Dear design office,

We supply teaching robots to schools and clubs through specialist dealers. We now want a micromouse: a small robot that drives itself through a maze and finds the way out. We expect to sell 1,000 a year, fully assembled. It is a middle-priced product. Cost matters, but dealers send back anything that feels fragile.

It runs in the usual maze: 180 mm cells, white walls 12 mm thick and 50 mm high, and floor joints with steps of up to 0.5 mm. It must turn on the spot in one cell with at least 10 mm to spare all round, and stay under 45 mm high. It should reach 1 m/s, measure its travel in steps finer than 0.5 mm, and notice walls on both sides and one cell ahead.

Without its battery it should weigh under 120 g. Clubs use their own batteries, 9 V nominal but anywhere from 7.4 to 12.6 V, weighing up to 50 g, with a two-pin plug at 2.54 mm pitch. Some will be plugged in backwards, and that must do no harm. Programs are loaded through the mini-B USB leads that schools already have.

Beginners' programs will drive it into walls and hold it there, so a jammed wheel must not burn anything out. Pupils should be able to see how it works. A teacher should be able to change a drive motor with hand tools and no soldering.

We have an assembly room with soldering benches, 3D printers, a laser cutter, and a small machine shop. Our regular suppliers do sheet metal, turned parts, plastic and rubber mouldings, springs, circuit boards and catalogue hardware.

Kind regards,
Product manager

**Design reasoning**

**1. What the maze and the battery demand**

The passage is 180 - 12 = 168 mm wide. With 10 mm to spare, no corner may lie more than 74 mm from the turning centre.

I take 98 g for the robot and 50 g for the battery, so 148 g or 1.45 N. Reaching 1 m/s within one cell takes 1²/(2 × 0.18) = 2.8 m/s², or 0.41 N at the floor. On 32 mm wheels that is 0.41 × 16/2 = 3.3 mN·m per wheel. At the 30:1 chosen below, the spinning rotors and magnets act like about 130 g more, which raises it to 6.2 mN·m. For rough handling I allow a 10 N knock on the front skid.

**2. Two driven wheels on one line**

Steered wheels cannot turn the robot on the spot. Four driven wheels can, but they scrub sideways and spoil the travel count. I use two driven wheels on a common axle and three skids: one 55 mm ahead, two 30.5 mm behind.

The farthest corner is at the nose, 29.8 mm out and 60 mm ahead: 67 mm from the centre, leaving 17 mm to each wall. The two motors lie end to end with their encoders between them. This makes the robot 85 mm wide over the shaft ends.

**3. The circuit board as half the frame**

A moulded chassis with a board on top needs a large mould and hides the gears. A single board carrying everything leaves the battery on top of the components. I use two 1.2 mm FR4 boards on six brass standoffs: a plain lower plate for the drives, and an upper board for the electronics. There is no cover, so the works stay in view.

The heights follow from the motor:

- The axle is 16 mm up and the motor is 10 mm high, so the lower plate's top is at 11 mm.
- Standoffs of 15 mm put the upper board's underside at 26 mm, 5 mm above the motors. Standoffs of 10 mm would lay its soldered wire joints on the steel motor cans.
- The encoder sockets rise through a window and end 1.3 mm above the upper board. With 20 mm standoffs they would be buried.

**4. Choosing the gear ratio**

I buy 12 × 10 mm brushed gearmotors, 6 V, 750 rpm, about 30:1. Speed is π × 0.032 × 750/60 = 1.26 m/s. Lasting torque is taken as 8 mN·m, a quarter of stall, against the 6.2 needed. The same motor at 10:1 would give 2.7 mN·m, too little. At 100:1 it would reach only 0.38 m/s.

The motor shaft carries a magnet of seven pole pairs, read by two Hall latches. That gives 7 × 4 × 29.86 = 836 counts per wheel turn, or 0.12 mm each.

**5. Holding the motor and the wheel**

A moulded ABS bracket straddles each motor can. Four small ribs are crushed by the can and centre it, and another rib between two gearbox plates takes side thrust. Two M2 screws and two pegs fix it to the plate.

The ABS hub is pressed on the 3 mm flatted shaft, which carries the wheel without a further bearing. At the 32 mN·m stall torque, half the flat takes about 32/0.75 = 43 N over 1.1 × 7.4 mm, a mean of 5 MPa and about 10 at its edge. A silicone tyre stretches over the rim. Its crown keeps the contact near the middle, so the 76.8 mm track stays constant for counting turns.

**6. Skids that clear the joints**

The lower plate's underside is at 9.8 mm. A 5 mm nylon spacer and a 4.1 mm dome nut leave 0.7 mm with the robot level, or 0.95 mm once the tyres are stretched on. A 1.6 mm plate would leave 0.3 and 0.55 mm, no useful margin over a 0.5 mm step.

The wheels need about 0.26 × 1.45 = 0.38 N to climb that step. The motors give 2 × 0.008/0.016 = 1.0 N. The robot always leans on one end, so the skid there meets the step too and has to ride up on its dome of 2.5 mm radius.

For the 10 N knock, the narrowest place is the bridge around the front skid hole, 4.4 mm of material. If it alone carried 5 N × 24 mm, the sideways distance to the nearest standoff, the stress would be 120/(4.4 × 1.2²/6) = 114 MPa. The hole's edge may see up to twice that; FR4 stands roughly 350.

**7. Seeing walls early**

Three infrared emitters lie on the upper board, each with a phototransistor below, so the board shades the receiver from direct light. One pair looks ahead and two look outward by 55°. In a centred robot the side beams meet the walls about 79 mm ahead of the axle. Aimed straight sideways, they would see only about 40 mm ahead and report openings later.

**8. Surviving the wrong battery and the wrong program**

A diode bridge accepts either polarity. The program pulses the driver to hold each motor to a mean of 6 V; nothing in the circuit enforces that. On a 12.6 V pack a beginner's program could put about 11 V on a motor, or 1.3 A at stall, above the driver's lasting 1 A. A circuit that limits the motors' supply must be added before release. 1 m/s needs about 4.8 V, which a 7.4 V pack still supplies after losing about 1.5 V in the bridge. Accelerating takes 1.2 V more, so on such a pack the run-up may be longer than one cell. A resettable 0.2 A fuse in each motor lead should open if a wheel is held. At 6 V the stall current is 0.7 A, only about the trip current of a 0.35 A fuse, and the motor might burn first. The 0.2 A fuse trips at about 0.4 A, but may also open after many hard starts. Below 6 × 0.4/0.7 = 3.4 V a stalled motor draws less than that and stays on, so it must be shown to survive 0.4 × 3.4 = 1.4 W. A suppressor diode is meant to keep braking energy from lifting the supply above the driver's 15 V. A 12 V type may conduct only from 14.7 V, so the peak must be measured and a tighter clamp chosen if it is too high. USB feeds the 5 V rail only, not the motors.

Each motor's six wires arch from a plug to pads beside the window. They cross no moving joint, and the arch leaves enough slack to pull the plug.

**Making 1,000 sets**

- **Lower plate:** FR4, drilled and routed at the board house. Inside corners have the cutter's 0.5 mm radius.
- **Upper and encoder boards:** FR4, from the same trade, with components soldered on.
- **Brackets and hubs:** injection-moulded ABS, 2,000 of each. Printed parts would vary by about as much as the 0.1 to 0.15 mm crush they rely on. Both shapes have draft and need no side cores.
- **Tyres:** moulded silicone, elastic enough to strip off the steel that forms the groove.
- **Bought:** gearmotors, magnets, standoffs, spacers, screws, nuts, plugs, battery straps and pads, and electronic components.

**Assembly and service**

1. Solder the upper board. Trim the emitter leads before fitting the receivers, which cover their joints.
2. Fit tyres to hubs and press the wheels on while the gearbox can be backed up. Solder on the encoder boards, then press on the magnets.
3. Lay the motors on the lower plate, add brackets and nuts, and screw from below to 0.05 N·m.
4. Fit skids and standoffs, lay the battery's pad over the rear skid screws and thread its strap, lower the upper board over the encoder sockets, screw it down and push in the plugs.

To change a motor, take out the battery, pull the plugs, remove six upper screws, lift the board and undo two bracket screws. The spare comes with encoder and wheel fitted.

**Check against the brief**

| Target | Verdict |
|---|---|
| Turn in a cell, 10 mm spare | Met: 17 mm |
| Under 45 mm high | Met without a battery: 38 mm, over the wires. With one it depends on the pack's place, still to be worked out. Right-angle pins lay the battery's plug flat over the open tail, its top at 27.2 + 2.5 = 29.7 mm. On upright pins a 14 mm housing would end at 27.2 + 2.5 + 14 = 43.7 mm, and its leads must still bend |
| Under 120 g | Met: 98 g |
| 1 m/s | Met by calculation: 1.26 m/s unloaded at 6 V, about 1.1 m/s against a steady drag of 3.3 mN·m per wheel, or 0.28 of the weight |
| Travel steps under 0.5 mm | Met: 0.12 mm |
| 0.5 mm floor steps | To be tested; 0.7 mm under the skids when level, but the resting skid must ride up the step |
| Walls at both sides and one cell ahead | To be tested; the signal at 200 mm is expected to be weak |
| 7.4 to 12.6 V, either polarity | Not yet met: the circuit that limits the motors' supply is still missing. With it, both ends of the range and both polarities are to be tested |
| Battery plug and USB mini-B | Met: two pins at 2.54 mm pitch, and a mini-B socket at the board's edge |
| Carry a club's battery, up to 50 g | Missed: nothing holds it, and a 50 g pack needs more room than the tail has |
| Jammed wheel | To be tested, with the wheel held at 6 V and at just under 3.4 V, and at 11 V unless the supply is limited. At 6 V the stall current is 0.7/0.4 = 1.75 times the fuse's trip current |
| Works visible | Met |
| Must not feel fragile | Not shown: only the 10 N knock on the front skid is worked out. Drops and wall hits at 1 m/s are still to be worked out and tried |
| Motor change without soldering | Met with the complete spare |
| Middle price | Not costed |

There is no battery holder, and a 9 V block, 17.5 mm thick, does not fit the 15 mm gap. A loose lithium pack can be cut or shorted on screw heads and catch fire, so a strap must hold it on an insulating pad. The lower plate needs new slots for it, wider apart: the present two leave only 20 mm between them, too little for a 50 g pack. Their place is still to be worked out, because slots alone don't make the room. At the 2 g/cm³ of a 9 V block, 50 g takes 25 cm³. Between the rear standoffs, the brackets and the tail's edge, above the 1.65 mm heads of the skid screws, there are 49 × 25 × 13.3 mm, or 16 cm³, and the ends of the bracket screws stand beside it and must be guarded too. The upper board leaves the tail open above, but the battery's plug lies in that opening. Longer standoffs would sink the encoder sockets, so I ask the buyer: must it carry 9 V blocks, and how large are the clubs' other packs?

Weak spots I accept:

- A heavy pack at the rear can tip the robot from its front skid to its rear ones. Its pitch then changes from about 1° down to 1.8° up, and the sensors tilt with it.
- Wall readings are expected to fall again closer than about 15 mm.
- The open gears collect dust.
- A broken motor wire still needs soldering at the upper board.

I have not yet put the battery's strap, slots and pad into the model that follows. I will not release it without them.

design.py (build123d, millimetres) builds the pieces and their assembly, and ends with product, the parts list, where each made piece names the folder of its shop programs. Its other words: bodies: what moves as one, the first standing still; joins: how the copies of a body hold; joints: a tree, each at 0 in the pose drawn; couples: gears, screws, belts and cables; rolls: how it runs on the floor; cables: drawn only; order: each copy with the way it comes from, and how far; show: about six seconds of the product at work; along: threaded on before the wire is fixed; yearly: how many are made in a year; spec: the ratings, loads, sizes and flows of such a product; drives: what moves each axis. Part 1 of 2:

FILE: design.py
"""Maze-solving robot: two circuit boards on six standoffs, two gearmotors with encoders, three skids.

The axle lies along x at y = 0 and the nose points to -y, so the robot's own left is +x.
"""
import math

from build123d import *


# ---- Height stack
WHEEL_D, WHEEL_W = 32, 7
MOTOR_W, MOTOR_H = 12, 10  # N20 gearmotor section
BOARD_T = 1.2
STANDOFF_L = 15
AXLE_Z = WHEEL_D / 2
LOWER_TOP = AXLE_Z - MOTOR_H / 2
LOWER_Z = LOWER_TOP - BOARD_T
UPPER_Z = LOWER_TOP + STANDOFF_L
UPPER_TOP = UPPER_Z + BOARD_T

# ---- Boards: the left half of each outline, from nose to tail
ROUTER_R = 0.5
M3_CLEAR, M2_CLEAR = 3.2, 2.2
LENGTH, WIDTH = 98, 82
NOSE, SIDE = -60, WIDTH / 2
TAIL = NOSE + LENGTH
LOWER_EDGE = [
    (2.8, -58.8), (3.8, -57.8), (11.3, -57.8),  # nose
    (18.8, -50.3), (20.8, -50.3), (13.3, -57.8), (15, -57.8), (19.8, -53), (21.8, -53), (17, -57.8),  # nose slits
    (20.5, -57.8), (21.7, -59), (25.3, -59), (26.3, NOSE), (29.8, NOSE), (SIDE, -48.8), (SIDE, -43.5), (39, -41.5),  # bumper
    (31.3, -49.2), (31.3, -46.2), (SIDE, -36.5), (SIDE, -31.8), (36.2, -36.6), (36.2, -33.8), (SIDE, -29),  # side slits
    (SIDE, -17.4), (32, -17.4), (32, 17), (SIDE, 17), (SIDE, 19.4),  # wheel arch
    (29, 20), (29, 21.1), (SIDE, 24.8), (SIDE, 32.6), (37.5, TAIL),  # tail wing
    (33.6, TAIL), (37.2, 31.8), (35.7, 30.3), (31.2, TAIL), (29.3, TAIL), (32.2, 33), (30.8, 31.6), (27.1, TAIL),  # tail slits
    (25, TAIL), (10.5, 34), (2.2, 34), (1.1, 35.1), (1.9, 36.2), (0.9, 37), (0.4, 36.7),  # tail bar and crest
]
TAIL_SLOT = [(21, 29.9), (21.6, 29.3), (26, 29.3), (27.9, 32), (26.4, 33.5), (24.8, 31.9)]
TAIL_LATTICE = [[(13.8, 33.7), (22.7, 33), (21.3, 36)], [(24.2, 32.8), (26.6, 37.3), (22.5, 36.3)]]
SPINE_SLOT = [(1.2, -51.2), (2.7, -52.4), (2.7, 11.8), (0.9, 13.6)]
STRAP_SLOT_AT, STRAP_SLOT = (12.2, 13.6), (4.4, 2)
UPPER_EDGE = [
    (2.4, -58.4), (3.6, -57.2), (8.4, -57.2),  # nose
    (16.6, -49), (19.8, -49), (11.6, -57.2), (13.4, -57.2), (18.6, -52), (21.6, -52), (16.4, -57.2),  # nose slits
    (24.8, -57.2), (26, -58.4), (29.6, -58.4), (31.6, -56.4), (31.6, -51.4), (33.4, -49.6), (33.4, -54.4),  # lamp corner
    (39.8, -48), (39.8, -39.8), (39.2, -39.2), (39.2, -35.8), (39.8, -35.2), (39.8, -31.8), (36.2, -35.4), (36.2, -32),  # flank
    (39.8, -28.4), (39.8, -17.6), (31, -17.6), (31, -8.2), (15.4, -8.2), (15.4, 8.2),  # shoulder and rail
    (28, 8.2), (28.5, 7.7), (30, 7.7), (31, 8.7), (31, 26.6), (29, 28.6), (24.4, 28.6), (22.2, 26.4), (22.2, 25),  # rear ear
    (23.2, 24), (23.2, 15.8), (21.4, 14),  # rear bar
]
WINDOW = (22.8, 14)
POSTS = [(side * x, y) for x, y in [(24, -49), (32.8, -34.7), (27.2, 23.9)] for side in (1, -1)]
POST_LAND = 5.6
SKIDS = [(0, -55), (12.4, 30.5), (-12.4, 30.5)]

# ---- Standoffs and skids
M3, M3_CORE, M3_MOUTH = 3, 2.5, 3.2
STANDOFF_AF, STANDOFF_THREAD = 4.7, 6  # depth of thread
SPACER_AF, SPACER_L = 5, 5
SKID_NUT_H, SKID_NUT_THREAD, SKID_DOME_R, SKID_DOME_WALL = 4.1, 2.4, 2.5, 0.4
HEX_LAND = 0.05
KNURLS, KNURL_DEPTH = 36, 0.08
CAP_SCREW_L, SKID_SCREW_L, BRACKET_SCREW_L = 6, 8, 8

# ---- Gearmotor, along its shaft from the gearbox face
FACE_X = 33.2
PLATE_T, MID_PLATE, GEARBOX_L = 0.8, 5.2, 9
CAN_L, CAP_T, CAP_BOSS, CAN_WALL = 13.8, 1.2, 1.6, 0.4
MOTOR_L = GEARBOX_L + CAN_L + CAP_T
SHAFT_D, SHAFT_FLAT, SHAFT_L, FLAT_FROM = 3, 2.5, 9.3, 1  # N20 D-shaft
PIN_D, PLAY = 1, 0.04
MODULE, BACKLASH = 0.15, 0.02
STAGES = [(16, 31), (14, 33), (13, 35), (14, 34)]  # pinion and wheel, from the rotor to the output: 29.86 to 1
OUTPUT_WHEEL = (0.85, 2.4)  # from and to, as for the other gears
THIRD_PINION, THIRD_WHEEL = (0.85, 2.6), (2.6, 3.6)
SECOND_PINION, SECOND_WHEEL = (2.45, 3.9), (3.9, 4.9)
FIRST_PINION, FIRST_WHEEL = (3.8, 6.9), (6.9, 7.7)
ROTOR_PINION = (6.6, 7.9)
SLEEVE_D, END_PLAY = 1.4, 0.05
PIN_ANGLES = (146, -34)
FIRST_PIN, THIRD_PIN = [Vector(MODULE * sum(stage) / 2, 0).rotate(Axis.Z, a) for stage, a in zip(STAGES[::2], PIN_ANGLES)]
GEARBOX_POSTS = [(3.7, 3), (-3.7, -3)]
TERMINALS = [(3.5, 0), (-3.5, 0)]
TERMINAL_HOLE = 1.2

# ---- Encoder: its board seats on the brush cap's boss and is soldered to the terminals, parts facing away from the motor
ENCODER_AT, ENCODER_T = MOTOR_L + CAP_BOSS, 1
ENCODER_W, ENCODER_FOOT, ENCODER_TOP, ENCODER_BORE = 11.6, -4.6, 12.4, 2
MAGNET_AT, MAGNET_D, MAGNET_T, POLE_PAIRS = 28.3, 9, 2, 7
WAYS, SOCKET_PITCH, SOCKET_ROW, SOCKET_HOLE = 6, 1.5, 8, 0.7  # JST ZH
SOCKET_W, SOCKET_H, SOCKET_FOOT, SOCKET_TOP = 10.5, 3.7, 6.5, 12.5
PLUG_W, PLUG_H, PLUG_IN, PLUG_OUT, PLUG_AXIS = 9, 2.6, 3.6, 0.9, 2.1
SOCKET_PINS = [((k - (WAYS - 1) / 2) * SOCKET_PITCH, SOCKET_ROW) for k in range(WAYS)]

# ---- Motor bracket
BRACKET_X, BRACKET_L, BRACKET_W, BRACKET_H, BRACKET_EDGE = 21.3, 12.8, 14.2, 11.2, 0.3
CHANNEL_PLAY = 0.1  # beside and over the largest motor
BRACKET_RIB, RIB_PLAY = 0.45, 0.15
GRIP_PITCH, GRIP_ANGLE, GRIP_CRUSH = 6, 40, 0.15  # crush ribs on the can's shoulders, and how far the can flattens them
GRIP_LAND, GRIP_ROOT, GRIP_DEPTH = 0.2, 1, 2.2
LUG_X, LUG_Y, LUG_D, LUG_H = -1.6, 9.3, 7.8, 3.5
PEG_Y, PEG_D, PEG_L, PEG_HOLE = 12.2, 1.35, 1, 1.5
NUT_AF, NUT_SEAT = 4.15, 2
DRAFT, SHUT_OFF = 1, 2.5
BRACKET_HOLES, PEG_HOLES = [[(side * (BRACKET_X + LUG_X), end * y) for side in (1, -1) for end in (1, -1)] for y in (LUG_Y, PEG_Y)]

# ---- Wheel
WHEEL_X, TYRE_W = 38.4, 6.6
RIM_D, BEAD_D, BEAD_W = 27, 28.4, 2
BOSS_D, WINDOW_D, WINDOW_R, SPOKES, SPOKE_W = 8, 21, 2, 3, 3
SLIT_W, HUB_EDGE, BORE_LEAD = 0.6, 0.3, 0.3
COLLAR_D, COLLAR_END = 6, WHEEL_X - FACE_X - FLAT_FROM
HUB_PRESS, TYRE_STRETCH = 0.05, 0.6  # on the diameter
CRUSH, CRUSH_D, CRUSH_L, CRUSH_ANGLE = 0.1, 0.6, 6, 55  # ribs in the bore, and how far the shaft flattens them
RIBS, RIB_R, RIB_H = 72, 0.6, 0.35
LEFT_TURN, RIGHT_TURN = 75, 120

# ---- Parts on the upper board: x, y and turn
LEAD_PITCH, LEAD_W, LEAD_HOLE = 2.54, 0.5, 0.9
LAMP_D, LAMP_L, FLANGE_D, LAMP_Z = 5, 8.6, 5.8, 3  # T-1 3/4
SENSOR_AIM = 55
EMITTERS = [(-29.3, -40.4, -SENSOR_AIM), (0, -47, 0), (29.3, -40.4, SENSOR_AIM)]
EMITTER_REACH, RECEIVER_BACK = 2.3, 2.9
RECEIVER_REACH, RECEIVER_Z = 2, 4.4  # hung 1.5 clear of the board, past the emitters' solder joints
EMITTER_TAIL, RECEIVER_TAIL = 1.2, 0.4  # of the leads, as trimmed
RECEIVERS = [(x - RECEIVER_BACK * math.sin(math.radians(a)), y + RECEIVER_BACK * math.cos(math.radians(a)), a) for x, y, a in EMITTERS]
HEADER_AT, HEADER_HOLE = (27.3, 18, 90), 1  # takes a 2.54 mm JST RCY battery plug, which lies flat over the open tail
HEADER_FACE, HEADER_PIN = 4, 6  # from the holes to the block's face, and the pins' length beyond it
SWITCH_AT, SWITCH_L, SWITCH_W, SWITCH_H, SWITCH_TRAVEL, SWITCH_PITCH = (-27.2, 14.6, 90), 9, 3.6, 3.5, 2, 2.5
CANS = [(-26.6, -13.4, 90), (-9.2, -13.8, -90), (9.1, -12.3, -90), (26.6, -13.3, 90)]
BUTTONS = [(-18.6, -31.7, 0), (21, -24.6, 0)]
BUTTON_W, BUTTON_H, BUTTON_TRAVEL, BUTTON_LEGS = 6.1, 2.1, 0.25, 4.5
DIP_AT, DIP_WAYS, DIP_L, DIP_W, DIP_H, DIP_TRAVEL = (33.1, -24, 90), 4, 11.2, 6.2, 3.8, 1.4
LAMPS, STATUS_L, STATUS_W, STATUS_H, STATUS_LEGS = [(-27.6, -55.1, 90), (27.6, -55.1, 90)], 3.3, 2.9, 1.9, 1.75
USB_AT, USB_PEGS, USB_PEG_HOLE = (-34.6, -23.6, -90), 4.4, 1  # USB mini-B
USB_W, USB_H, USB_BACK, USB_MOUTH, USB_WALL, USB_PITCH = 7.7, 4, 3, -5.9, 0.35, 0.8
WIRE_X, WIRE_PITCH, WIRE_HOLE, WIRE_D, WIRE_TOP = 13, 2, 0.7, 1.1, 37.5
WIRE_PADS = [(WIRE_X, ((WAYS - 1) / 2 - k) * WIRE_PITCH) for k in range(WAYS)]
WIRE_COLOURS = ["red", "black", "yellow", "green", "blue", "white"]

BOTTOM = (Align.CENTER, Align.CENTER, Align.MIN)
TOP = (Align.CENTER, Align.CENTER, Align.MAX)


def spot(at, z=0):
    """The place of a part on a board."""
    return Location((at[0], at[1], z), at[2])


def lead_holes(at, pitch=LEAD_PITCH):
    """The two holes of a part whose leads are one pitch apart."""
    return [tuple((spot(at) * Pos(side * pitch / 2, 0)).position)[:2] for side in (-1, 1)]


def both_sides(half):
    return half + [(-x, y) for x, y in reversed(half)]


def routed(points, hole=False):
    """An anticlockwise outline, with the radius that the router bit leaves in its inside corners."""
    corners = zip(points[-1:] + points[:-1], points, points[1:] + points[:1])
    inside = [Vector(b) for a, b, c in corners if ((Vector(b) - Vector(a)).cross(Vector(c) - Vector(b)).Z > 0) == hole]
    with BuildSketch(mode=Mode.PRIVATE) as outline:
        Polygon(*points, align=None)
        fillet([v for v in outline.vertices() if any((Vector(v) - p).length < 0.01 for p in inside)], ROUTER_R)
    return outline.sketch


def hexagon(across_flats):
    return RegularPolygon(across_flats / 2, 6, major_radius=False)


# ---------------------------------------------------------------- boards

def make_lower_plate():
    with BuildPart() as plate:
        with BuildSketch():
            add(routed(both_sides(LOWER_EDGE)))
            for slot in (TAIL_SLOT, SPINE_SLOT):
                add(routed(both_sides(slot), hole=True), mode=Mode.SUBTRACT)
            for opening in TAIL_LATTICE:
                add(routed(opening, hole=True), mode=Mode.SUBTRACT)
                add(routed(both_sides(opening)[len(opening):], hole=True), mode=Mode.SUBTRACT)
            with Locations(both_sides([STRAP_SLOT_AT])):
                SlotOverall(*STRAP_SLOT, mode=Mode.SUBTRACT)
        extrude(amount=BOARD_T)
        with Locations(POSTS + SKIDS):
            Hole(M3_CLEAR / 2)
        with Locations(BRACKET_HOLES):
            Hole(M2_CLEAR / 2)
        with Locations(PEG_HOLES):
            Hole(PEG_HOLE / 2)
    return plate.part


def make_upper_board():
    with BuildPart() as board:
        with BuildSketch():
            add(routed(both_sides(UPPER_EDGE)))
            RectangleRounded(*WINDOW, ROUTER_R, mode=Mode.SUBTRACT)
        extrude(amount=BOARD_T)
        with Locations(POSTS):
            Hole(M3_CLEAR / 2)
        with Locations([hole for at in EMITTERS + RECEIVERS for hole in lead_holes(at)]):
            Hole(LEAD_HOLE / 2)
        with Locations(lead_holes(HEADER_AT)):
            Hole(HEADER_HOLE / 2)
        with Locations(lead_holes(USB_AT, USB_PEGS)):
            Hole(USB_PEG_HOLE / 2)
        with Locations(both_sides(WIRE_PADS)):
            Hole(WIRE_HOLE / 2)
    return board.part


def make_encoder_board():
    with BuildPart() as board:
        with BuildSketch() as outline:
            with Locations((0, ENCODER_FOOT)):
                Rectangle(ENCODER_W, ENCODER_TOP - ENCODER_FOOT, align=(Align.CENTER, Align.MIN))
            chamfer(outline.vertices(), 0.8)
        extrude(amount=ENCODER_T)
        Hole(ENCODER_BORE / 2)
        with Locations(TERMINALS):
            Hole(TERMINAL_HOLE / 2)
        with Locations(SOCKET_PINS):
            Hole(SOCKET_HOLE / 2)
    return board.part


# ---------------------------------------------------------------- moulded pieces

def bracket_body():
    """The saddle before its channel is cut. Its ends lean more than its sides, since the mould shuts off there."""
    with BuildPart() as body:
        with BuildSketch():
            Rectangle(BRACKET_L, BRACKET_W)
        extrude(amount=BRACKET_H, taper=DRAFT / 2)
        with BuildSketch(Plane.XZ):
            Trapezoid(BRACKET_L, BRACKET_H, 90 - SHUT_OFF, align=(Align.CENTER, Align.MIN))
        extrude(amount=BRACKET_W, both=True, mode=Mode.INTERSECT)
        fillet(body.edges().filter_by(lambda e: e.center().Z > 1), BRACKET_EDGE)
    return body.part


def bracket_channel():
    """The motor's room. A rib drops between two gearbox plates and takes the wheel's side thrust.
    Four crush ribs across the corners centre the can and hold it down; they push toward the corners, so roof and walls are pulled and hardly bent."""
    rib_from = FACE_X - BRACKET_X - GEARBOX_L + PLATE_T + RIB_PLAY
    rib_to = FACE_X - BRACKET_X - MID_PLATE - PLATE_T - RIB_PLAY
    with BuildPart(mode=Mode.PRIVATE) as channel:
        for start, end, rib in ((-BRACKET_L, rib_from, 0), (rib_from, rib_to, BRACKET_RIB), (rib_to, BRACKET_L, 0)):
            play = CHANNEL_PLAY - rib
            with BuildSketch(Plane.YZ.offset(start)) as room:
                foot = MOTOR_W + 2 * play + MOTOR_H * math.tan(math.radians(DRAFT / 2))
                Trapezoid(foot, MOTOR_H + play, 90 - DRAFT / 2, align=(Align.CENTER, Align.MIN))
                fillet(room.vertices().group_by(Axis.Y)[-1], 0.5)
            extrude(room.sketch, end - start)
        for angle in (GRIP_ANGLE, 180 - GRIP_ANGLE):
            with BuildSketch(Plane(Location((LUG_X, 0, MOTOR_H / 2), (angle, 0, 0)))) as ribs:
                with Locations((0, MOTOR_W / 2 - GRIP_CRUSH)), GridLocations(GRIP_PITCH, 0, 2, 1):
                    Polygon(*both_sides([(GRIP_LAND / 2, 0), (GRIP_ROOT / 2, GRIP_DEPTH)]), align=None)
            extrude(ribs.sketch, MOTOR_W / 2, both=True, mode=Mode.SUBTRACT)
    return channel.part


def make_motor_bracket():
    """A saddle over the motor can. Its feet seat on the plate, where two pegs set it square; its screws take 0.05 N m."""
    with BuildPart() as bracket:
        with BuildSketch():
            with Locations((LUG_X, 0)):
                SlotCenterToCenter(2 * LUG_Y, LUG_D, rotation=90)
        extrude(amount=LUG_H, taper=DRAFT)
        fillet(bracket.edges().group_by(Axis.Z)[-1], BRACKET_EDGE)
        add(bracket_body())
        fillet(bracket.edges(Select.NEW).filter_by(lambda e: e.center().Z > 1), BRACKET_EDGE)
        add(bracket_channel(), mode=Mode.SUBTRACT)
        with BuildSketch(Plane.XY.offset(NUT_SEAT)):
            with Locations((LUG_X, LUG_Y), (LUG_X, -LUG_Y)):
                hexagon(NUT_AF)
        extrude(amount=LUG_H, mode=Mode.SUBTRACT)
        with Locations((LUG_X, LUG_Y), (LUG_X, -LUG_Y)):
            Hole(M2_CLEAR / 2)
        with Locations((LUG_X, PEG_Y), (LUG_X, -PEG_Y)):
            Cylinder(PEG_D / 2, PEG_L, align=TOP)
        chamfer(bracket.edges().group_by(Axis.Z)[0], 0.3)
    return bracket.part


def shaft_section(less=0):
    """The gearmotor's 3 mm D-shaft."""
    with BuildSketch(mode=Mode.PRIVATE) as section:
        Circle((SHAFT_D - less) / 2)
        with Locations((SHAFT_D / 2 - SHAFT_FLAT + less / 2, 0)):
            Rectangle(SHAFT_D, SHAFT_D, align=(Align.MAX, Align.CENTER), mode=Mode.SUBTRACT)
    return section.sketch


def rim_section(less=0):
    """Half a section through the rim, with the bead that keeps the tyre on."""
    lean = math.tan(math.radians(DRAFT))
    rim, bead = (RIM_D - less) / 2, (BEAD_D - less) / 2
    half = [(0, WHEEL_W / 2), (rim - lean * (WHEEL_W - BEAD_W) / 2, WHEEL_W / 2), (rim, BEAD_W / 2), (bead - lean * BEAD_W / 2, BEAD_W / 2 - 0.3)]
    with BuildSketch(Plane.XZ, mode=Mode.PRIVATE) as section:
        Polygon(*[(r, -z) for r, z in half], (bead, 0), *reversed(half), align=None)
    return section.sketch


def make_wheel_hub():
    """Three spokes. Two crush ribs push the shaft against the bore's flat, and a slit into one window lets the bore spring.
    A collar on the inner side stops on the end of the shaft's flat, and so sets the track."""
    with BuildPart() as hub:
        revolve(rim_section(), Axis.Z)
        with BuildSketch() as windows:
            Circle(WINDOW_D / 2)
            Circle(BOSS_D / 2, mode=Mode.SUBTRACT)
            with PolarLocations(WINDOW_D / 2, SPOKES, 180 / SPOKES):
                Rectangle(WINDOW_D, SPOKE_W, mode=Mode.SUBTRACT)
            fillet(windows.vertices(), WINDOW_R)
        extrude(amount=WHEEL_W / 2, both=True, taper=-DRAFT, mode=Mode.SUBTRACT)
        fillet(hub.faces().filter_by(Plane.XY).edges(), HUB_EDGE)
        Cylinder(COLLAR_D / 2, COLLAR_END, align=TOP)
        extrude(shaft_section(HUB_PRESS), COLLAR_END, both=True, mode=Mode.SUBTRACT)
        mouths = hub.edges(Select.LAST).filter_by(Plane.XY).group_by(Axis.Z)
        chamfer(mouths[-1] + mouths[0].filter_by(GeomType.CIRCLE), BORE_LEAD)
        with PolarLocations((SHAFT_D + CRUSH_D) / 2 - CRUSH, 2, -CRUSH_ANGLE, 2 * CRUSH_ANGLE, endpoint=True):
            Cylinder(CRUSH_D / 2, CRUSH_L)
        Box(BOSS_D / 2 + 1, SLIT_W, 2 * COLLAR_END, align=(Align.MIN, Align.CENTER, Align.CENTER), mode=Mode.SUBTRACT)
    return hub.part


def make_tyre():
    """A crowned tread with ribs across it."""
    # As it leaves the mould. On the rim it is 0.5 larger across, which lifts the skids by 0.25 more
    span = math.degrees(math.asin(TYRE_W / WHEEL_D)) + 3
    with BuildPart() as rib:
        with BuildSketch(Plane.XY.rotated((0, -span, 0))):
            with Locations((WHEEL_D / 2 - RIB_R, 0)):
                Circle(RIB_R)
        revolve(axis=Axis.Y, revolution_arc=2 * span)
    with BuildPart() as tyre:
        Sphere(WHEEL_D / 2 - RIB_H)
        with PolarLocations(0, RIBS):
            add(rib.part)
        Box(2 * WHEEL_D, 2 * WHEEL_D, TYRE_W, mode=Mode.INTERSECT)
        revolve(rim_section(TYRE_STRETCH), Axis.Z, mode=Mode.SUBTRACT)
    return tyre.part


# ---------------------------------------------------------------- gearmotor (bought)

def teeth(count):
    """Involute teeth of 20 degrees, one of them on the x axis."""
    pitch = MODULE * count / 2
    base, root, tip = pitch * math.cos(math.radians(20)), pitch - 1.25 * MODULE, pitch + MODULE

    def involute(r):
        angle = math.acos(min(base / r, 1))
        return math.tan(angle) - angle

    def point(r, tooth, side):
        half = math.pi / (2 * count) - BACKLASH / (4 * pitch) + involute(pitch) - involute(r)
        return Vector(r, 0).rotate(Axis.Z, 360 * tooth / count + side * math.degrees(half))

    with BuildSketch(mode=Mode.PRIVATE) as gear:
        with BuildLine():
            for k in range(count):
                for side in (-1, 1):
                    ThreePointArc(*[point(r, k, side) for r in (root, pitch, tip)])
                Line(point(tip, k, -1), point(tip, k, 1))
                Line(point(root, k, 1), point(root, k + 1, -1))
        make_face()
    return gear.sketch


def add_gear(count, start, end):
    """Teeth from start to end behind the gearbox face."""
    extrude(Plane.XY.offset(-end) * teeth(count), end - start, dir=(0, 0, 1))


def add_round(d, start, end, mode=Mode.ADD):
    """A cylinder from start to end behind the gearbox face."""
    with Locations((0, 0, -start)):
        Cylinder(d / 2, end - start, align=TOP, mode=mode)


def can_section(wall=0):
    with BuildSketch(mode=Mode.PRIVATE) as section:
        Circle(MOTOR_W / 2 - wall)
        Rectangle(MOTOR_W, MOTOR_H - 2 * wall, mode=Mode.INTERSECT)
    return section.sketch


def make_gearbox():
    """Three brass plates, two posts with their screws, two gear pins and the output bush."""
    with BuildPart() as box:
        with BuildSketch(*[Plane.XY.offset(-z) for z in (0, MID_PLATE, GEARBOX_L - PLATE_T)]):
            RectangleRounded(MOTOR_W, MOTOR_H, 0.8)
        extrude(amount=-PLATE_T)
        add_round(3.9, -0.6, 0)
        add_round(SHAFT_D + PLAY, -0.6, PLATE_T, Mode.SUBTRACT)
        add_round(PIN_D + PLAY, MID_PLATE, MID_PLATE + PLATE_T, Mode.SUBTRACT)
        add_round(3, GEARBOX_L - PLATE_T, GEARBOX_L, Mode.SUBTRACT)
        with Locations(FIRST_PIN):
            add_round(2.8, MID_PLATE, MID_PLATE + PLATE_T, Mode.SUBTRACT)
            add_round(PIN_D, 0, GEARBOX_L)
        with Locations(THIRD_PIN):
            add_round(PIN_D, 0, MID_PLATE + PLATE_T)
        with Locations(GEARBOX_POSTS):
            add_round(2.6, 0, GEARBOX_L)
            add_round(2.4, -0.4, 0)
            with Locations((0, 0, 0.4)), PolarLocations(0, 2, angular_range=180):
                Box(1.4, 0.35, 1, mode=Mode.SUBTRACT)  # cross recess
        with GridLocations(9, 0, 2, 1):
            add_round(1.6, 0, PLATE_T, Mode.SUBTRACT)
    return box.part


def make_output_shaft():
    with BuildPart() as shaft:
        extrude(Plane.XY.offset(FLAT_FROM) * shaft_section(), SHAFT_L - FLAT_FROM)
        chamfer(shaft.edges().group_by(Axis.Z)[-1], 0.25)
        add_round(SHAFT_D, -FLAT_FROM, OUTPUT_WHEEL[0])
        add_gear(STAGES[3][1], *OUTPUT_WHEEL)
        add_round(PIN_D, OUTPUT_WHEEL[1], MID_PLATE + PLATE_T)
    return shaft.part


def make_third_gear():
    with BuildPart() as gear:
        add_gear(STAGES[3][0], *THIRD_PINION)
        add_gear(STAGES[2][1], *THIRD_WHEEL)
        add_round(SLEEVE_D, THIRD_WHEEL[1], MID_PLATE - END_PLAY)
        add_round(PIN_D + PLAY, 0, ENCODER_AT, Mode.SUBTRACT)
    return gear.part


def make_second_gear():
    """Idles on the inner end of the output shaft."""
    with BuildPart() as gear:
        add_gear(STAGES[2][0], *SECOND_PINION)
        add_gear(STAGES[1][1], *SECOND_WHEEL)
        add_round(SLEEVE_D, SECOND_WHEEL[1], MID_PLATE - END_PLAY)
        add_round(PIN_D + PLAY, 0, ENCODER_AT, Mode.SUBTRACT)
    return gear.part


def make_first_gear():
    with BuildPart() as gear:
        add_round(SLEEVE_D, PLATE_T + END_PLAY, FIRST_PINION[0])
        add_gear(STAGES[1][0], *FIRST_PINION)
        add_gear(STAGES[0][1], *FIRST_WHEEL)
        add_round(SLEEVE_D, FIRST_WHEEL[1], GEARBOX_L - PLATE_T - END_PLAY)
        add_round(PIN_D + PLAY, 0, ENCODER_AT, Mode.SUBTRACT)
    return gear.part


def make_motor_can():
    """Drawn steel can with two magnets and the front bush."""
    with BuildPart() as can:
        extrude(Plane.XY.offset(-GEARBOX_L) * can_section(), -CAN_L)
        extrude(Plane.XY.offset(-GEARBOX_L - 1) * can_section(CAN_WALL), 1 - CAN_L, mode=Mode.SUBTRACT)
        with BuildSketch(Plane.XY.offset(-GEARBOX_L - 2)):
            add(can_section())
            Circle(3.9, mode=Mode.SUBTRACT)
            Rectangle(3, MOTOR_H, mode=Mode.SUBTRACT)
        extrude(amount=-8.5)
        with BuildSketch(*[Plane.XZ.offset(side * MOTOR_H / 2) for side in (1, -1)]):
            with Locations((0, -GEARBOX_L - CAN_L / 2)), GridLocations(3, 0, 2, 1):
                SlotOverall(5.5, 0.9, rotation=90)
        extrude(amount=0.2, both=True, mode=Mode.SUBTRACT)
        with Locations((0, 0, -GEARBOX_L - CAN_L)), GridLocations(0, MOTOR_H, 1, 2):
            Box(1.6, 4 * CAN_WALL, 2.4, mode=Mode.SUBTRACT)  # notches that key the brush cap
        add_round(PIN_D + PLAY, 0, ENCODER_AT, Mode.SUBTRACT)
    return can.part


def make_brush_cap():
    with BuildPart() as cap:
        extrude(Plane.XY.offset(-MOTOR_L) * can_section(), CAP_T)
        with Locations((0, 0, -GEARBOX_L - CAN_L)), GridLocations(0, MOTOR_H - CAN_WALL, 1, 2):
            Box(1.6, CAN_WALL, 2.4)  # keys
        add_round(5, MOTOR_L, MOTOR_L + CAP_BOSS)
        add_round(PIN_D + PLAY, 0, ENCODER_AT, Mode.SUBTRACT)
    return cap.part


def make_motor_terminal():
    with BuildPart() as terminal:
        with Locations((0, 0, -MOTOR_L)):
            Box(0.3, 1.5, CAP_BOSS, align=TOP)
            Box(0.3, 0.9, CAP_BOSS + ENCODER_T + 0.4, align=TOP)
    return terminal.part


def make_motor_rotor():
    """Pinion, shaft, three-pole armature and commutator."""
    with BuildPart() as rotor:
        add_gear(STAGES[0][0], *ROTOR_PINION)
        add_round(PIN_D, ROTOR_PINION[1], MAGNET_AT + MAGNET_T)
        add_round(2, GEARBOX_L + 1.05, GEARBOX_L + CAN_L - 0.05)
        with BuildSketch(Plane.XY.offset(-GEARBOX_L - 2.5)):
            Circle(3.7)
            with PolarLocations(3, 3):
                SlotOverall(3, 1, mode=Mode.SUBTRACT)
        extrude(amount=-7.5)
    return rotor.part


def make_encoder_magnet():
    with BuildPart() as magnet:
        add_round(MAGNET_D, MAGNET_AT, MAGNET_AT + MAGNET_T)
        add_round(PIN_D - 0.03, MAGNET_AT, MAGNET_AT + MAGNET_T, Mode.SUBTRACT)
    return magnet.part


# ---------------------------------------------------------------- electrical parts (bought), standing on their board's face

def make_encoder_socket():
    with BuildPart() as socket:
        with Locations((0, SOCKET_FOOT)):
            Box(SOCKET_W, SOCKET_TOP - SOCKET_FOOT, SOCKET_H, align=(Align.CENTER, Align.MIN, Align.MIN))
        with Locations((0, SOCKET_TOP, PLUG_AXIS)):
            Box(PLUG_W, 2 * PLUG_IN, PLUG_H, mode=Mode.SUBTRACT)
        with Locations((0, SOCKET_TOP, PLUG_AXIS - PLUG_H / 2)):
            Box(2, 2 * PLUG_IN, 0.8, mode=Mode.SUBTRACT)  # keyway
        with Locations(SOCKET_PINS):
            Cylinder(0.3, ENCODER_T + 0.7, align=TOP)
    return socket.part


def make_motor_plug():
    with BuildPart() as plug:
        with Locations((0, SOCKET_TOP, PLUG_AXIS)):
            Box(PLUG_W + 0.04, PLUG_IN, PLUG_H, align=(Align.CENTER, Align.MAX, Align.CENTER))
            Box(PLUG_W, PLUG_OUT, PLUG_H, align=(Align.CENTER, Align.MIN, Align.CENTER))
        with Locations((0, SOCKET_TOP + PLUG_OUT, PLUG_AXIS)):
            Box(SOCKET_W, 0.5, PLUG_H, align=(Align.CENTER, Align.MAX, Align.CENTER))  # ears for the fingernails
        with Locations((0, SOCKET_TOP, PLUG_AXIS - PLUG_H / 2)):
            Box(1.8, PLUG_IN, 0.7, align=(Align.CENTER, Align.MAX, Align.CENTER))  # key
        with Locations([(x, SOCKET_TOP + PLUG_OUT, PLUG_AXIS) for x, _ in SOCKET_PINS]):
            Box(WIRE_D, 4, 1.5, mode=Mode.SUBTRACT)
    return plug.part


def sensor_lead(reach, height, tail):
    """Rises from its hole, bends forward and ends in the chip's carrier inside the lens."""
    with BuildPart() as lead:
        with BuildSketch(Plane.YZ):
            with BuildLine():
                FilletPolyline((0, -BOARD_T - tail), (0, height), (-reach - 2, height), radius=1)
            trace(line_width=LEAD_W)
        extrude(amount=LEAD_W / 2, both=True)
        with Locations((0, -reach - 3.2, height)):
            Box(1.6, 2.6, LEAD_W)
        Cone(0.8, 0.4, 0.6, align=BOTTOM)  # solder that has run through the hole
    return lead.part


def sensor_lens(reach, height, lead):
    with BuildPart() as lens:
        with BuildSketch(Plane.XY.offset(height)) as half:
            with Locations((0, -reach)):
                Rectangle(LAMP_D / 2, LAMP_L, align=(Align.MIN, Align.MAX))
                Rectangle(FLANGE_D / 2, 1, align=(Align.MIN, Align.MAX))
            fillet(half.vertices().group_by(Axis.Y)[0].sort_by(Axis.X)[-1], LAMP_D / 2 - 0.05)
        revolve(axis=Axis((0, 0, height), (0, 1, 0)))
        with GridLocations(LEAD_PITCH, 0, 2, 1):
            add(lead, mode=Mode.SUBTRACT)
    return lens.part


def make_emitter_lead():
    return sensor_lead(EMITTER_REACH, LAMP_Z, EMITTER_TAIL)


def make_emitter():
    return sensor_lens(EMITTER_REACH, LAMP_Z, make_emitter_lead())


def make_receiver_lead():
    return sensor_lead(RECEIVER_REACH, RECEIVER_Z, RECEIVER_TAIL)


def make_receiver():
    return sensor_lens(RECEIVER_REACH, RECEIVER_Z, make_receiver_lead())


def make_battery_header():
    with BuildPart() as header:
        with BuildSketch(Plane.XZ.offset(-HEADER_FACE)):
            with Locations((0, LEAD_PITCH / 2)), GridLocations(LEAD_PITCH, 0, 2, 1):
                RectangleRounded(LEAD_PITCH + 0.1, LEAD_PITCH, 0.5)
                Rectangle(0.6, 0.6, mode=Mode.SUBTRACT)
        extrude(amount=LEAD_PITCH)
    return header.part


def make_header_pin():
    """Rises from its hole and bends flat through the block."""
    with BuildPart() as pin:
        with BuildSketch(Plane.YZ.offset(-0.32)):
            with BuildLine():
                FilletPolyline((0, -BOARD_T - 1.5), (0, LEAD_PITCH / 2), (HEADER_FACE + HEADER_PIN, LEAD_PITCH / 2), radius=1)
            trace(line_width=0.64)
        extrude(amount=0.64)
        chamfer(pin.edges().group_by(Axis.Y)[-1] + pin.edges().group_by(Axis.Z)[0], 0.15)
    return pin.part


def make_power_switch():
    with BuildPart() as body:
        Box(SWITCH_L - 0.4, SWITCH_W, SWITCH_H - 0.2, align=BOTTOM)
        with Locations((0, 0, 1.5)):
            Box(3 + SWITCH_TRAVEL, 2, SWITCH_H, align=BOTTOM, mode=Mode.SUBTRACT)
    return body.part


def make_switch_frame():
    with BuildPart() as frame:
        Box(SWITCH_L, SWITCH_W - 0.2, SWITCH_H, align=BOTTOM)
        Box(SWITCH_L - 0.4, SWITCH_W, SWITCH_H - 0.2, align=BOTTOM, mode=Mode.SUBTRACT)
        with GridLocations(SWITCH_L, SWITCH_W, 2, 2):
            Box(1.4, 1.6, 3 * SWITCH_H, mode=Mode.SUBTRACT)
        fillet(frame.edges().filter_by(Axis.Y).group_by(Axis.Z)[-1].group_by(lambda e: abs(e.center().X))[-1], 0.3)
        Box(1.5 + SWITCH_TRAVEL, 1.6, 3 * SWITCH_H, mode=Mode.SUBTRACT)
    return frame.part


def make_switch_slider():
    with BuildPart() as slider:
        with Locations((0, 0, 1.5)):
            Box(3, 1.95, SWITCH_H - 1.7, align=BOTTOM)
            Box(1.5, 1.5, SWITCH_H + 0.5, align=BOTTOM)
    return slider.part


def make_leg(width, rise, reach):
    """A gull-wing lead: it leaves the body's side at x = 0, and its foot lies on the pad."""
    t = 0.2
    with BuildPart() as leg:
        with BuildSketch(Plane.XZ):
            Polygon((0, rise), (0, rise - t), (0.4, rise - t), (0.5, 0), (reach, 0), (reach, t), (0.5 + t, t), (0.4 + t, rise), align=None)
        extrude(amount=width / 2, both=True)
    return leg.part


def make_button():
    with BuildPart() as body:
        Box(BUTTON_W, BUTTON_W, BUTTON_H, align=BOTTOM)
        with Locations((0, 0, 1)):
            Cylinder(2, BUTTON_H, align=BOTTOM, mode=Mode.SUBTRACT)
    return body.part


def make_button_cover():
    with BuildPart() as cover:
        with Locations((0, 0, 0.5)):
            Box(BUTTON_W, BUTTON_W + 0.4, BUTTON_H - 0.3, align=BOTTOM)
        Box(BUTTON_W, BUTTON_W, BUTTON_H, align=BOTTOM, mode=Mode.SUBTRACT)
        Box(2.8, 2 * BUTTON_W, BUTTON_H, align=BOTTOM, mode=Mode.SUBTRACT)
        with Locations((-BUTTON_W / 2, 0, BUTTON_H)):
            Box(0.8, 2.6, 1, mode=Mode.SUBTRACT)
        Hole(1.6)
    return cover.part


def make_button_plunger():
    with BuildPart() as plunger:
        with Locations((0, 0, 1 + BUTTON_TRAVEL)):
            Cylinder(1.55, 1.6, align=BOTTOM)
            fillet(plunger.edges().sort_by(Axis.Z)[-1], 0.25)
            Cylinder(1.95, BUTTON_H - 1 - BUTTON_TRAVEL, align=BOTTOM)
    return plunger.part


def make_mode_switch():
    with BuildPart() as body:
        with Locations((0, 0, 0.8)):
            Box(DIP_W, DIP_L, DIP_H - 0.8, align=BOTTOM)
        chamfer(body.edges().group_by(Axis.Z)[-1], 0.2)
        with Locations((0, 0, DIP_H)), GridLocations(0, LEAD_PITCH, 1, DIP_WAYS):
            Box(1.4 + DIP_TRAVEL, 1.3, 1.2, align=TOP, mode=Mode.SUBTRACT)
    return body.part


def make_mode_slider():
    with BuildPart() as slider:
        with Locations((0, 0, DIP_H - 1.2)):
            Box(1.4, 1.25, 1.3, align=BOTTOM)
        chamfer(slider.edges().group_by(Axis.Z)[-1].filter_by(Axis.Y), 0.25)
    return slider.part


def usb_section(inset):
    """USB mini-B: wide above, narrow below."""
    wide, narrow = USB_W / 2 - inset, USB_W / 2 - 0.6 - inset
    with BuildSketch(Plane.XZ.offset(-USB_BACK), mode=Mode.PRIVATE) as section:
        Polygon(*both_sides([(narrow, inset), (narrow, 1.7 + inset / 2), (wide, 2.4 + inset / 2), (wide, USB_H - inset)]), align=None)
        fillet(section.vertices(), 0.55 - inset)
    return section.sketch


def make_usb_shell():
    with BuildPart() as shell:
        extrude(usb_section(0), USB_BACK - USB_MOUTH)
        with GridLocations(0, 2 * USB_BACK - 1.4, 1, 2):
            Box(10.2, 1.4, 0.3, align=BOTTOM)  # solder tabs, cranked down from the sides
            Box(USB_W + 0.4, 1.4, 1.3, align=BOTTOM)
        extrude(usb_section(USB_WALL), USB_BACK - USB_MOUTH, mode=Mode.SUBTRACT)
        with BuildSketch(Plane.XY.offset(USB_H)):  # spring fingers, latch and rear tab
            for x, width, root, length, turn in ((-2.3, 1.3, -1.2, 3.4, 180), (2.3, 1.3, -1.2, 3.4, 180), (0, 2.2, -4.4, 4.2, 0)):
                with Locations(spot((x, root, turn))):
                    Rectangle(width, length, align=(Align.CENTER, Align.MIN))
                    Rectangle(width - 0.7, length - 0.4, align=(Align.CENTER, Align.MIN), mode=Mode.SUBTRACT)
            with Locations((0, 1.7)):
                Rectangle(4, 0.5)
                Rectangle(1.8, 1.3, align=(Align.CENTER, Align.MAX))
        extrude(amount=-USB_WALL, mode=Mode.SUBTRACT)
        with GridLocations(USB_PEGS, 0, 2, 1):
            Cylinder(USB_PEG_HOLE / 2, 2 * USB_WALL, mode=Mode.SUBTRACT)
        with Locations((0, USB_BACK)):
            Box(4.4, 3, 2 * USB_WALL, mode=Mode.SUBTRACT)
    return shell.part


def make_usb_socket():
    """The insulator with its tongue and two pegs."""
    with BuildPart() as socket:
        extrude(usb_section(USB_WALL), 3.5)
        with Locations((0, USB_MOUTH + 0.8, 2)):
            Box(5.2, 5, 1, align=(Align.CENTER, Align.MIN, Align.MIN))
        with Locations((0, 0, USB_WALL)), GridLocations(USB_PEGS, 0, 2, 1):
            Cylinder(USB_PEG_HOLE / 2 - 0.1, 1.3, align=TOP)
    return socket.part


def make_usb_contact():
    """Its tail runs down the insulator's back, and its foot lies under it."""
    with BuildPart() as contact:
        Box(0.2, 0.3, 2.2, align=(Align.MIN, Align.CENTER, Align.MIN))
        with Locations((-1.2, 0)):
            Box(1.8, 0.3, 0.2, align=(Align.MIN, Align.CENTER, Align.MIN))
    return contact.part


def make_status_lamp():
    with BuildPart() as lamp:
        Box(STATUS_L, STATUS_W, STATUS_H, align=BOTTOM)
        chamfer(lamp.edges().filter_by(Axis.Z), 0.15)
        with Locations((0, 0, STATUS_H)):
            Cylinder(1.25, 0.2, align=TOP, mode=Mode.SUBTRACT)  # the window lies in a round well
        Cylinder(1.1, STATUS_H, align=BOTTOM)
    return lamp.part


def make_lamp_leg():
    """It runs down the lamp's end onto its pad."""
    with BuildPart() as leg:
        Box(0.15, 0.75, 0.9, align=(Align.MIN, Align.CENTER, Align.MIN))
        Box(0.7, 0.75, 0.2, align=(Align.MIN, Align.CENTER, Align.MIN))
    return leg.part


# ---------------------------------------------------------------- fasteners (bought)

def add_shank(d, length):
    Cylinder(d / 2, length, align=TOP)


def add_key_socket(across_flats, top, depth):
    with BuildSketch(Plane.XY.offset(top)) as key:
        hexagon(across_flats)
    extrude(key.sketch, -depth, mode=Mode.SUBTRACT)


def make_cap_screw():
    """ISO 4762 M3, with a knurled head."""
    with BuildPart() as screw:
        Cylinder(2.75, 3, align=BOTTOM)
        fillet(screw.edges().sort_by(Axis.Z)[-1], 0.3)
        with PolarLocations(2.75, KNURLS, 180 / KNURLS):
            Box(2 * KNURL_DEPTH, 2 * KNURL_DEPTH, 2.2, align=BOTTOM, mode=Mode.SUBTRACT)
        add_shank(M3, CAP_SCREW_L)
        add_key_socket(2.5, 3, 1.7)
    return screw.part


def make_skid_screw():
    """ISO 7380 M3."""
    with BuildPart() as screw:
        with BuildSketch(Plane.XZ):
            with BuildLine():
                Polyline((1.3, 1.65), (0, 1.65), (0, 0), (2.85, 0), (2.85, 0.3))
                RadiusArc((2.85, 0.3), (1.3, 1.65), -3.3)
            make_face()
        revolve(axis=Axis.Z)
        add_shank(M3, SKID_SCREW_L)
        add_key_socket(2, 1.65, 1.1)
    return screw.part


def make_bracket_screw():
    """ISO 7045 M2."""
    with BuildPart() as screw:
        Cylinder(2, 1.6, align=BOTTOM)
        fillet(screw.edges().sort_by(Axis.Z)[-1], 0.8)
        add_shank(2, BRACKET_SCREW_L)
        with Locations((0, 0, 1.6)), PolarLocations(0, 2, angular_range=180):
            Box(2, 0.45, 2, mode=Mode.SUBTRACT)
    return screw.part


def make_standoff():
    """Brass hexagon with its corners chamfered, drilled through and tapped M3 from both ends."""
    with BuildPart() as pillar:
        with BuildSketch():
            hexagon(STANDOFF_AF)
        extrude(amount=STANDOFF_L)
        with BuildSketch(Plane.XZ) as turned:
            Rectangle(STANDOFF_AF / 2 + HEX_LAND + 0.5, STANDOFF_L, align=Align.MIN)
            chamfer(turned.vertices().group_by(Axis.X)[-1], 0.5)
        revolve(axis=Axis.Z, mode=Mode.INTERSECT)
        Hole(M3_CORE / 2)
        with Locations(Plane.XY.offset(STANDOFF_L), Plane.YX):
            CounterSinkHole(M3 / 2, M3_MOUTH / 2, STANDOFF_THREAD, 90)
    return pillar.part


def make_skid_spacer():
    """Nylon hexagon, tapped M3 through."""
    with BuildPart() as spacer:
        with BuildSketch():
            hexagon(SPACER_AF)
        extrude(amount=SPACER_L)
        Hole(M3 / 2)
    return spacer.part


def add_nut(across_flats, height):
    with BuildSketch() as flats:
        hexagon(across_flats)
    extrude(flats.sketch, height)
    with BuildSketch(Plane.XZ) as turned:
        Rectangle(across_flats / 2 + 0.5, height, align=Align.MIN)
        chamfer(turned.vertices().group_by(Axis.X)[-1], 0.55)
    revolve(turned.sketch, Axis.Z, mode=Mode.INTERSECT)


def make_bracket_nut():
    """ISO 4032 M2."""
    with BuildPart() as nut:
        add_nut(4, 1.6)
        Hole(1)
    return nut.part


def make_skid_nut():
    """A low dome nut: an M3 nut, tapped through, with a drawn cap. It is jammed against the tapped spacer, which locks both, and its dome rides over the floor's joints."""
    with BuildPart() as nut:
        add_nut(5.5, SKID_NUT_THREAD)
        Hole(M3 / 2)
        with BuildSketch(Plane.XZ):
            with Locations((0, SKID_NUT_THREAD)):
                Rectangle(SKID_DOME_R + 0.15, SKID_DOME_WALL, align=Align.MIN)  # the cap's flange
            with Locations((0, SKID_NUT_H - SKID_DOME_R)):
                Circle(SKID_DOME_R)
                Circle(SKID_DOME_R - SKID_DOME_WALL, mode=Mode.SUBTRACT)
            with Locations((0, SKID_NUT_THREAD)):
                Rectangle(SKID_NUT_H, SKID_NUT_H, align=Align.MIN, mode=Mode.INTERSECT)
        revolve(axis=Axis.Z)
    return nut.part


# ---------------------------------------------------------------- places

def meshed(turn, count, way, other):
    """The turn at which a gear of other teeth, lying in the direction way, meshes with one of count teeth."""
    return way + 180 + (180 - (turn - way) * count) / other


def train(output):
    """The places of the third, second and first gear and the rotor for a turn of the output shaft."""
    third = meshed(output, STAGES[3][1], PIN_ANGLES[1], STAGES[3][0])
    second = meshed(third, STAGES[2][1], PIN_ANGLES[1] + 180, STAGES[2][0])
    first = meshed(second, STAGES[1][1], PIN_ANGLES[0], STAGES[1][0])
    rotor = meshed(first, STAGES[0][1], PIN_ANGLES[0] + 180, STAGES[0][0])
    return {"third gear": Location(THIRD_PIN, third), "second gear": Rot(Z=second), "first gear": Location(FIRST_PIN, first), "rotor": Rot(Z=rotor)}


SIDES = {"left": Rot(Z=0), "right": Rot(Z=180)}
MOTORS = [side * Plane((FACE_X, 0, AXLE_Z), x_dir=(0, 1, 0), z_dir=(1, 0, 0)).location for side in SIDES.values()]
SHAFTS = [motor * Rot(Z=turn) for motor, turn in zip(MOTORS, (LEFT_TURN, RIGHT_TURN))]
TRAINS = [{name: motor * place for name, place in train(turn).items()} for motor, turn in zip(MOTORS, (LEFT_TURN, RIGHT_TURN))]
WHEELS = [shaft * Pos(Z=WHEEL_X - FACE_X) for shaft in SHAFTS]
ENCODERS = [motor * Pos(Z=-ENCODER_AT) * Rot(Y=180) for motor in MOTORS]
SOCKETS = [encoder * Pos(Z=ENCODER_T) for encoder in ENCODERS]
ABOVE = [spot(at, UPPER_TOP) for at in EMITTERS]
BELOW = [spot(at, UPPER_Z) * Rot(Y=180) for at in RECEIVERS]
LEADS = [Pos(X=side * LEAD_PITCH / 2) for side in (-1, 1)]
HEADER, SWITCH = spot(HEADER_AT, UPPER_TOP), spot(SWITCH_AT, UPPER_TOP)
DIP, USB = spot(DIP_AT, UPPER_TOP), spot(USB_AT, UPPER_TOP)
KEYS = [spot(at, UPPER_TOP) for at in BUTTONS]
FLIP = Rot(X=180)


def row(count, pitch, x):
    return [Pos(x, (k - (count - 1) / 2) * pitch) for k in range(count)]


def two_rows(count, pitch, width):
    return [Rot(Z=turn) * place for turn in (0, 180) for place in row(count, pitch, width / 2)]

if __name__ == "__main__":
    standoff, spacer, bracket, hub, tyre = make_standoff(), make_skid_spacer(), make_motor_bracket(), make_wheel_hub(), make_tyre()
    cap_screw, skid_screw, skid_nut = make_cap_screw(), make_skid_screw(), make_skid_nut()
    bracket_screw, bracket_nut = make_bracket_screw(), make_bracket_nut()
    gearbox, shaft, can, cap, terminal = make_gearbox(), make_output_shaft(), make_motor_can(), make_brush_cap(), make_motor_terminal()
    first, second, third, rotor = make_first_gear(), make_second_gear(), make_third_gear(), make_motor_rotor()
    encoder, magnet, socket, plug = make_encoder_board(), make_encoder_magnet(), make_encoder_socket(), make_motor_plug()
    emitter, emitter_lead, receiver, receiver_lead = make_emitter(), make_emitter_lead(), make_receiver(), make_receiver_lead()
    pin, lamp_leg = make_header_pin(), make_lamp_leg()
    button, button_cover, plunger, mode_slider, lamp = make_button(), make_button_cover(), make_button_plunger(), make_mode_slider(), make_status_lamp()
    switch_leg, button_leg, mode_leg, contact = make_leg(0.6, 0.7, 1.1), make_leg(0.7, 0.9, 1.4), make_leg(1, 2.4, 1.9), make_usb_contact()
    assembly = Compound(children=[
        Location((0, 0, LOWER_Z)) * make_lower_plate(),  # Lower plate-1
        Location((0, 0, UPPER_Z)) * make_upper_board(),  # Upper board-1
        *[Pos(x, y, LOWER_TOP) * standoff for x, y in POSTS],  # Standoff
        *[Pos(x, y, LOWER_Z) * FLIP * cap_screw for x, y in POSTS],  # Cap screw
        *[Pos(x, y, UPPER_TOP) * cap_screw for x, y in POSTS],  # Cap screw
        *[Pos(x, y, LOWER_TOP) * skid_screw for x, y in SKIDS],  # Skid screw
        *[Pos(x, y, LOWER_Z - SPACER_L) * spacer for x, y in SKIDS],  # Skid spacer
        *[Pos(x, y, LOWER_Z - SPACER_L) * FLIP * Rot(Z=30) * skid_nut for x, y in SKIDS],  # Skid nut
        *[side * Pos(BRACKET_X, 0, LOWER_TOP) * bracket for side in SIDES.values()],  # Motor bracket
        *[Pos(x, y, LOWER_Z) * FLIP * bracket_screw for x, y in BRACKET_HOLES],  # Bracket screw
        *[Pos(x, y, LOWER_TOP + NUT_SEAT) * bracket_nut for x, y in BRACKET_HOLES],  # Bracket nut
        *[place * gearbox for place in MOTORS],  # Gearbox
        *[place * can for place in MOTORS],  # Motor can
        *[place * cap for place in MOTORS],  # Brush cap
        *[place * Pos(x, y) * terminal for place in MOTORS for x, y in TERMINALS],  # Motor terminal
        *[places["rotor"] * rotor for places in TRAINS],  # Motor rotor
        *[places["first gear"] * first for places in TRAINS],  # First gear
        *[places["second gear"] * second for places in TRAINS],  # Second gear
        *[places["third gear"] * third for places in TRAINS],  # Third gear
        *[place * shaft for place in SHAFTS],  # Output shaft
        *[place * encoder for place in ENCODERS],  # Encoder board
        *[place * magnet for place in MOTORS],  # Encoder magnet
        *[place * socket for place in SOCKETS],  # Encoder socket
        *[place * plug for place in SOCKETS],  # Motor plug
        *[place * hub for place in WHEELS],  # Wheel hub
        *[place * tyre for place in WHEELS],  # Tyre
        *[place * emitter for place in ABOVE],  # Emitter
        *[place * side * emitter_lead for place in ABOVE for side in LEADS],  # Emitter lead
        *[place * receiver for place in BELOW],  # Receiver
        *[place * side * receiver_lead for place in BELOW for side in LEADS],  # Receiver lead
        HEADER * make_battery_header(),  # Battery header-1
        *[HEADER * side * pin for side in LEADS],  # Header pin
        SWITCH * make_power_switch(),  # Power switch-1
        SWITCH * make_switch_frame(),  # Switch frame-1
        SWITCH * Pos(X=-SWITCH_TRAVEL / 2) * make_switch_slider(),  # Switch slider-1
        *[SWITCH * Rot(Z=90) * place * switch_leg for place in two_rows(3, SWITCH_PITCH, SWITCH_W)],  # Switch leg
        *[key * button for key in KEYS],  # Button
        *[key * button_cover for key in KEYS],  # Button cover
        *[key * plunger for key in KEYS],  # Button plunger
        *[key * place * button_leg for key in KEYS for place in two_rows(2, BUTTON_LEGS, BUTTON_W)],  # Button leg
        DIP * make_mode_switch(),  # Mode switch-1
        *[DIP * place * mode_slider for place in row(DIP_WAYS, LEAD_PITCH, DIP_TRAVEL / 2)],  # Mode slider
        *[DIP * place * mode_leg for place in two_rows(DIP_WAYS, LEAD_PITCH, DIP_W)],  # Mode switch leg
        USB * make_usb_socket(),  # USB socket-1
        USB * make_usb_shell(),  # USB shell-1
        *[USB * Rot(Z=90) * place * contact for place in row(5, USB_PITCH, USB_BACK)],  # USB contact
        *[spot(at, UPPER_TOP) * lamp for at in LAMPS],  # Status lamp
        *[spot(at, UPPER_TOP) * place * lamp_leg for at in LAMPS for place in two_rows(2, STATUS_LEGS, STATUS_L)],  # Lamp leg
    ])


# ---------------------------------------------------------------- product

def every(piece, count, lot=1):
    """The names of count copies; lot 2 gives the next as many."""
    return [f"{piece}-{(lot - 1) * count + n + 1}" for n in range(count)]


def xyz(v):
    return [round(c, 3) for c in v]


def motor_wires(side, socket):
    """Six wires arch from the plug on the encoder board into the pads of the upper board's rail."""
    wires = []
    for colour, (pin_x, _), (pad_x, pad_y) in zip(WIRE_COLOURS, SOCKET_PINS, WIRE_PADS):
        start = (socket * Pos(pin_x, SOCKET_TOP, PLUG_AXIS)).position
        end = (side * Pos(pad_x, pad_y, UPPER_TOP)).position
        across = Vector(end.X - start.X, end.Y - start.Y)
        crown = Vector(start.X, start.Y, WIRE_TOP - WIRE_D / 2) + across / 2
        spring = crown.Z - across.length / 2
        way = [(start, (0, 0, 1)), ((start.X, start.Y, spring), (0, 0, 1)), (crown, across.normalized()), ((end.X, end.Y, spring), (0, 0, -1)), (end, (0, 0, -1))]
        wires.append({"d": WIRE_D, "finish": f"{colour} plastic", "through": [["frame", xyz(at), xyz(along)] for at, along in way]})
    return wires


GEARMOTOR = "N20 DC gear motor 6 V 750 rpm 0.7 A, 30:1, with encoder shaft"
EMITTER = "infrared LED 5 mm 940 nm 100 mA, 70 mW/sr"
RECEIVER = "phototransistor SFH 313 FA-2, 5 mm 940 nm"  # narrow-angle, with a daylight filter
SLIDE_SWITCH, PIN_HEADER = "slide switch MSS22D18 DPDT, poles in parallel", "right-angle pin header 1 x 2, 2.54 mm, 3 A"
TACT_SWITCH, DIP_SWITCH, USB_SOCKET = "tactile switch 6 x 6, 1.6 N", "DIP switch, 4 ways, 2.54 mm", "USB mini-B socket"
COLOUR_LED = "SK6812 colour LED 3535, 5 V"
CELL = 180  # of the maze
GEARS = {"third gear": "Third gear", "second gear": "Second gear", "first gear": "First gear", "rotor": "Motor rotor"}
M3_THREAD = {"male": False, "d": M3, "pitch": 0.5}

bodies, joints, couples, drives, joins, order = {"frame": []}, [], [], [], [], []
for n, (side, motor, places) in enumerate(zip(SIDES, MOTORS, TRAINS), 1):
    wheel = f"{side} wheel"
    bodies[wheel] = [f"Output shaft-{n}", f"Wheel hub-{n}", f"Tyre-{n}"]
    joints.append({"name": wheel, "type": "hinge", "on": "frame", "moves": wheel, "at": xyz(motor.position), "axis": [1, 0, 0]})
    # Peak is the stall torque at 6 V and 0.7 A, with 60 % left after brushes and gears; rated is a quarter of it, at 0.2 A
    drives.append({"joint": wheel, "by": [f"Motor can-{n}", f"Output shaft-{n}"], "rated": 0.008, "peak": 0.032, "speed": 750 * 6})
    before, mate = wheel, f"Output shaft-{n}"
    for (gear, piece), (pinion, count) in zip(GEARS.items(), reversed(STAGES)):
        name, copy = f"{side} {gear}", f"{piece}-{n}"
        bodies[name] = [copy]
        joints.append({"name": name, "type": "hinge", "on": "frame", "moves": name, "at": xyz((places[gear] * Pos(Z=-MID_PLATE)).position), "axis": [1, 0, 0]})
        couples.append({"follows": name, "drive": before, "ratio": -count / pinion, "between": [copy, mate]})
        before, mate = name, copy
    bodies[f"{side} rotor"].append(f"Encoder magnet-{n}")
    terminals = every("Motor terminal", 2, n)
    joins += [  # the motor itself is squeezed between the bracket's crush ribs and the lower plate by two screws
        [f"Wheel hub-{n}", f"Output shaft-{n}", "press"], [f"Encoder magnet-{n}", f"Motor rotor-{n}", "press"],
        [f"Tyre-{n}", f"Wheel hub-{n}", "press"],  # stretched over the rim's bead
        [f"Motor plug-{n}", f"Encoder socket-{n}", "press"],  # held by the friction of its contacts, and pulled out by hand
        [f"Encoder socket-{n}", f"Encoder board-{n}", "solder"], *[[t, f"Encoder board-{n}", "solder"] for t in terminals],
    ]
    outward = xyz(Plane(motor).z_dir)
    inward = [-c for c in outward]
    order += [
        {"group": f"{side} encoder", "steps": [{"put": [f"Encoder board-{n}"]}, {"put": [f"Encoder socket-{n}"], "from": inward, "travel": 8}]},
        {"group": wheel, "steps": [{"put": [f"Wheel hub-{n}"]}, {"put": [f"Tyre-{n}"], "from": outward, "travel": 12}]},
        {"group": f"{side} motor", "steps": [
            {"put": [f"{piece}-{n}" for piece in ("Gearbox", "Motor can", "Brush cap", "Output shaft", *GEARS.values())] + terminals},
            {"put": [f"@{wheel}"], "from": outward, "travel": 15},  # pressed on while the gearbox can still be backed up
            {"put": [f"@{side} encoder"], "from": inward, "travel": 10},
            {"put": [f"Encoder magnet-{n}"], "from": inward, "travel": 8}]},
    ]

UP, DOWN = {"from": [0, 0, 1], "travel": 30}, {"from": [0, 0, -1], "travel": 15}
CONTROLS = [
    ("power switch", "Switch slider-1", "Power switch-1", SWITCH, [0, 1, 0], SWITCH_TRAVEL),
    *[(f"{name} button", f"Button plunger-{n}", f"Button-{n}", key, [0, 0, -1], BUTTON_TRAVEL) for n, (name, key) in enumerate(zip(("reset", "start"), KEYS), 1)],
    *[(f"mode {n}", f"Mode slider-{n}", "Mode switch-1", DIP * place, [0, -1, 0], DIP_TRAVEL) for n, place in enumerate(row(DIP_WAYS, LEAD_PITCH, 0), 1)],
]
for name, copy, case, place, axis, travel in CONTROLS:
    bodies[name] = [copy]
    # The sliders stay by the detents in their cases; the buttons don't stay down, their domes push them back
    joints.append({"name": name, "type": "slide", "on": "frame", "moves": name, "at": xyz(place.position), "axis": axis, "range": [0, travel], "holds_by": [copy, case]})

SOLDERED = {"Emitter lead": 6, "Receiver lead": 6, "Header pin": 2, "Switch leg": 6, "Button leg": 8, "Mode switch leg": 8, "USB contact": 5, "USB shell": 1, "Lamp leg": 8}
joins += [[copy, "Upper board-1", "solder"] for piece, count in SOLDERED.items() for copy in every(piece, count)]
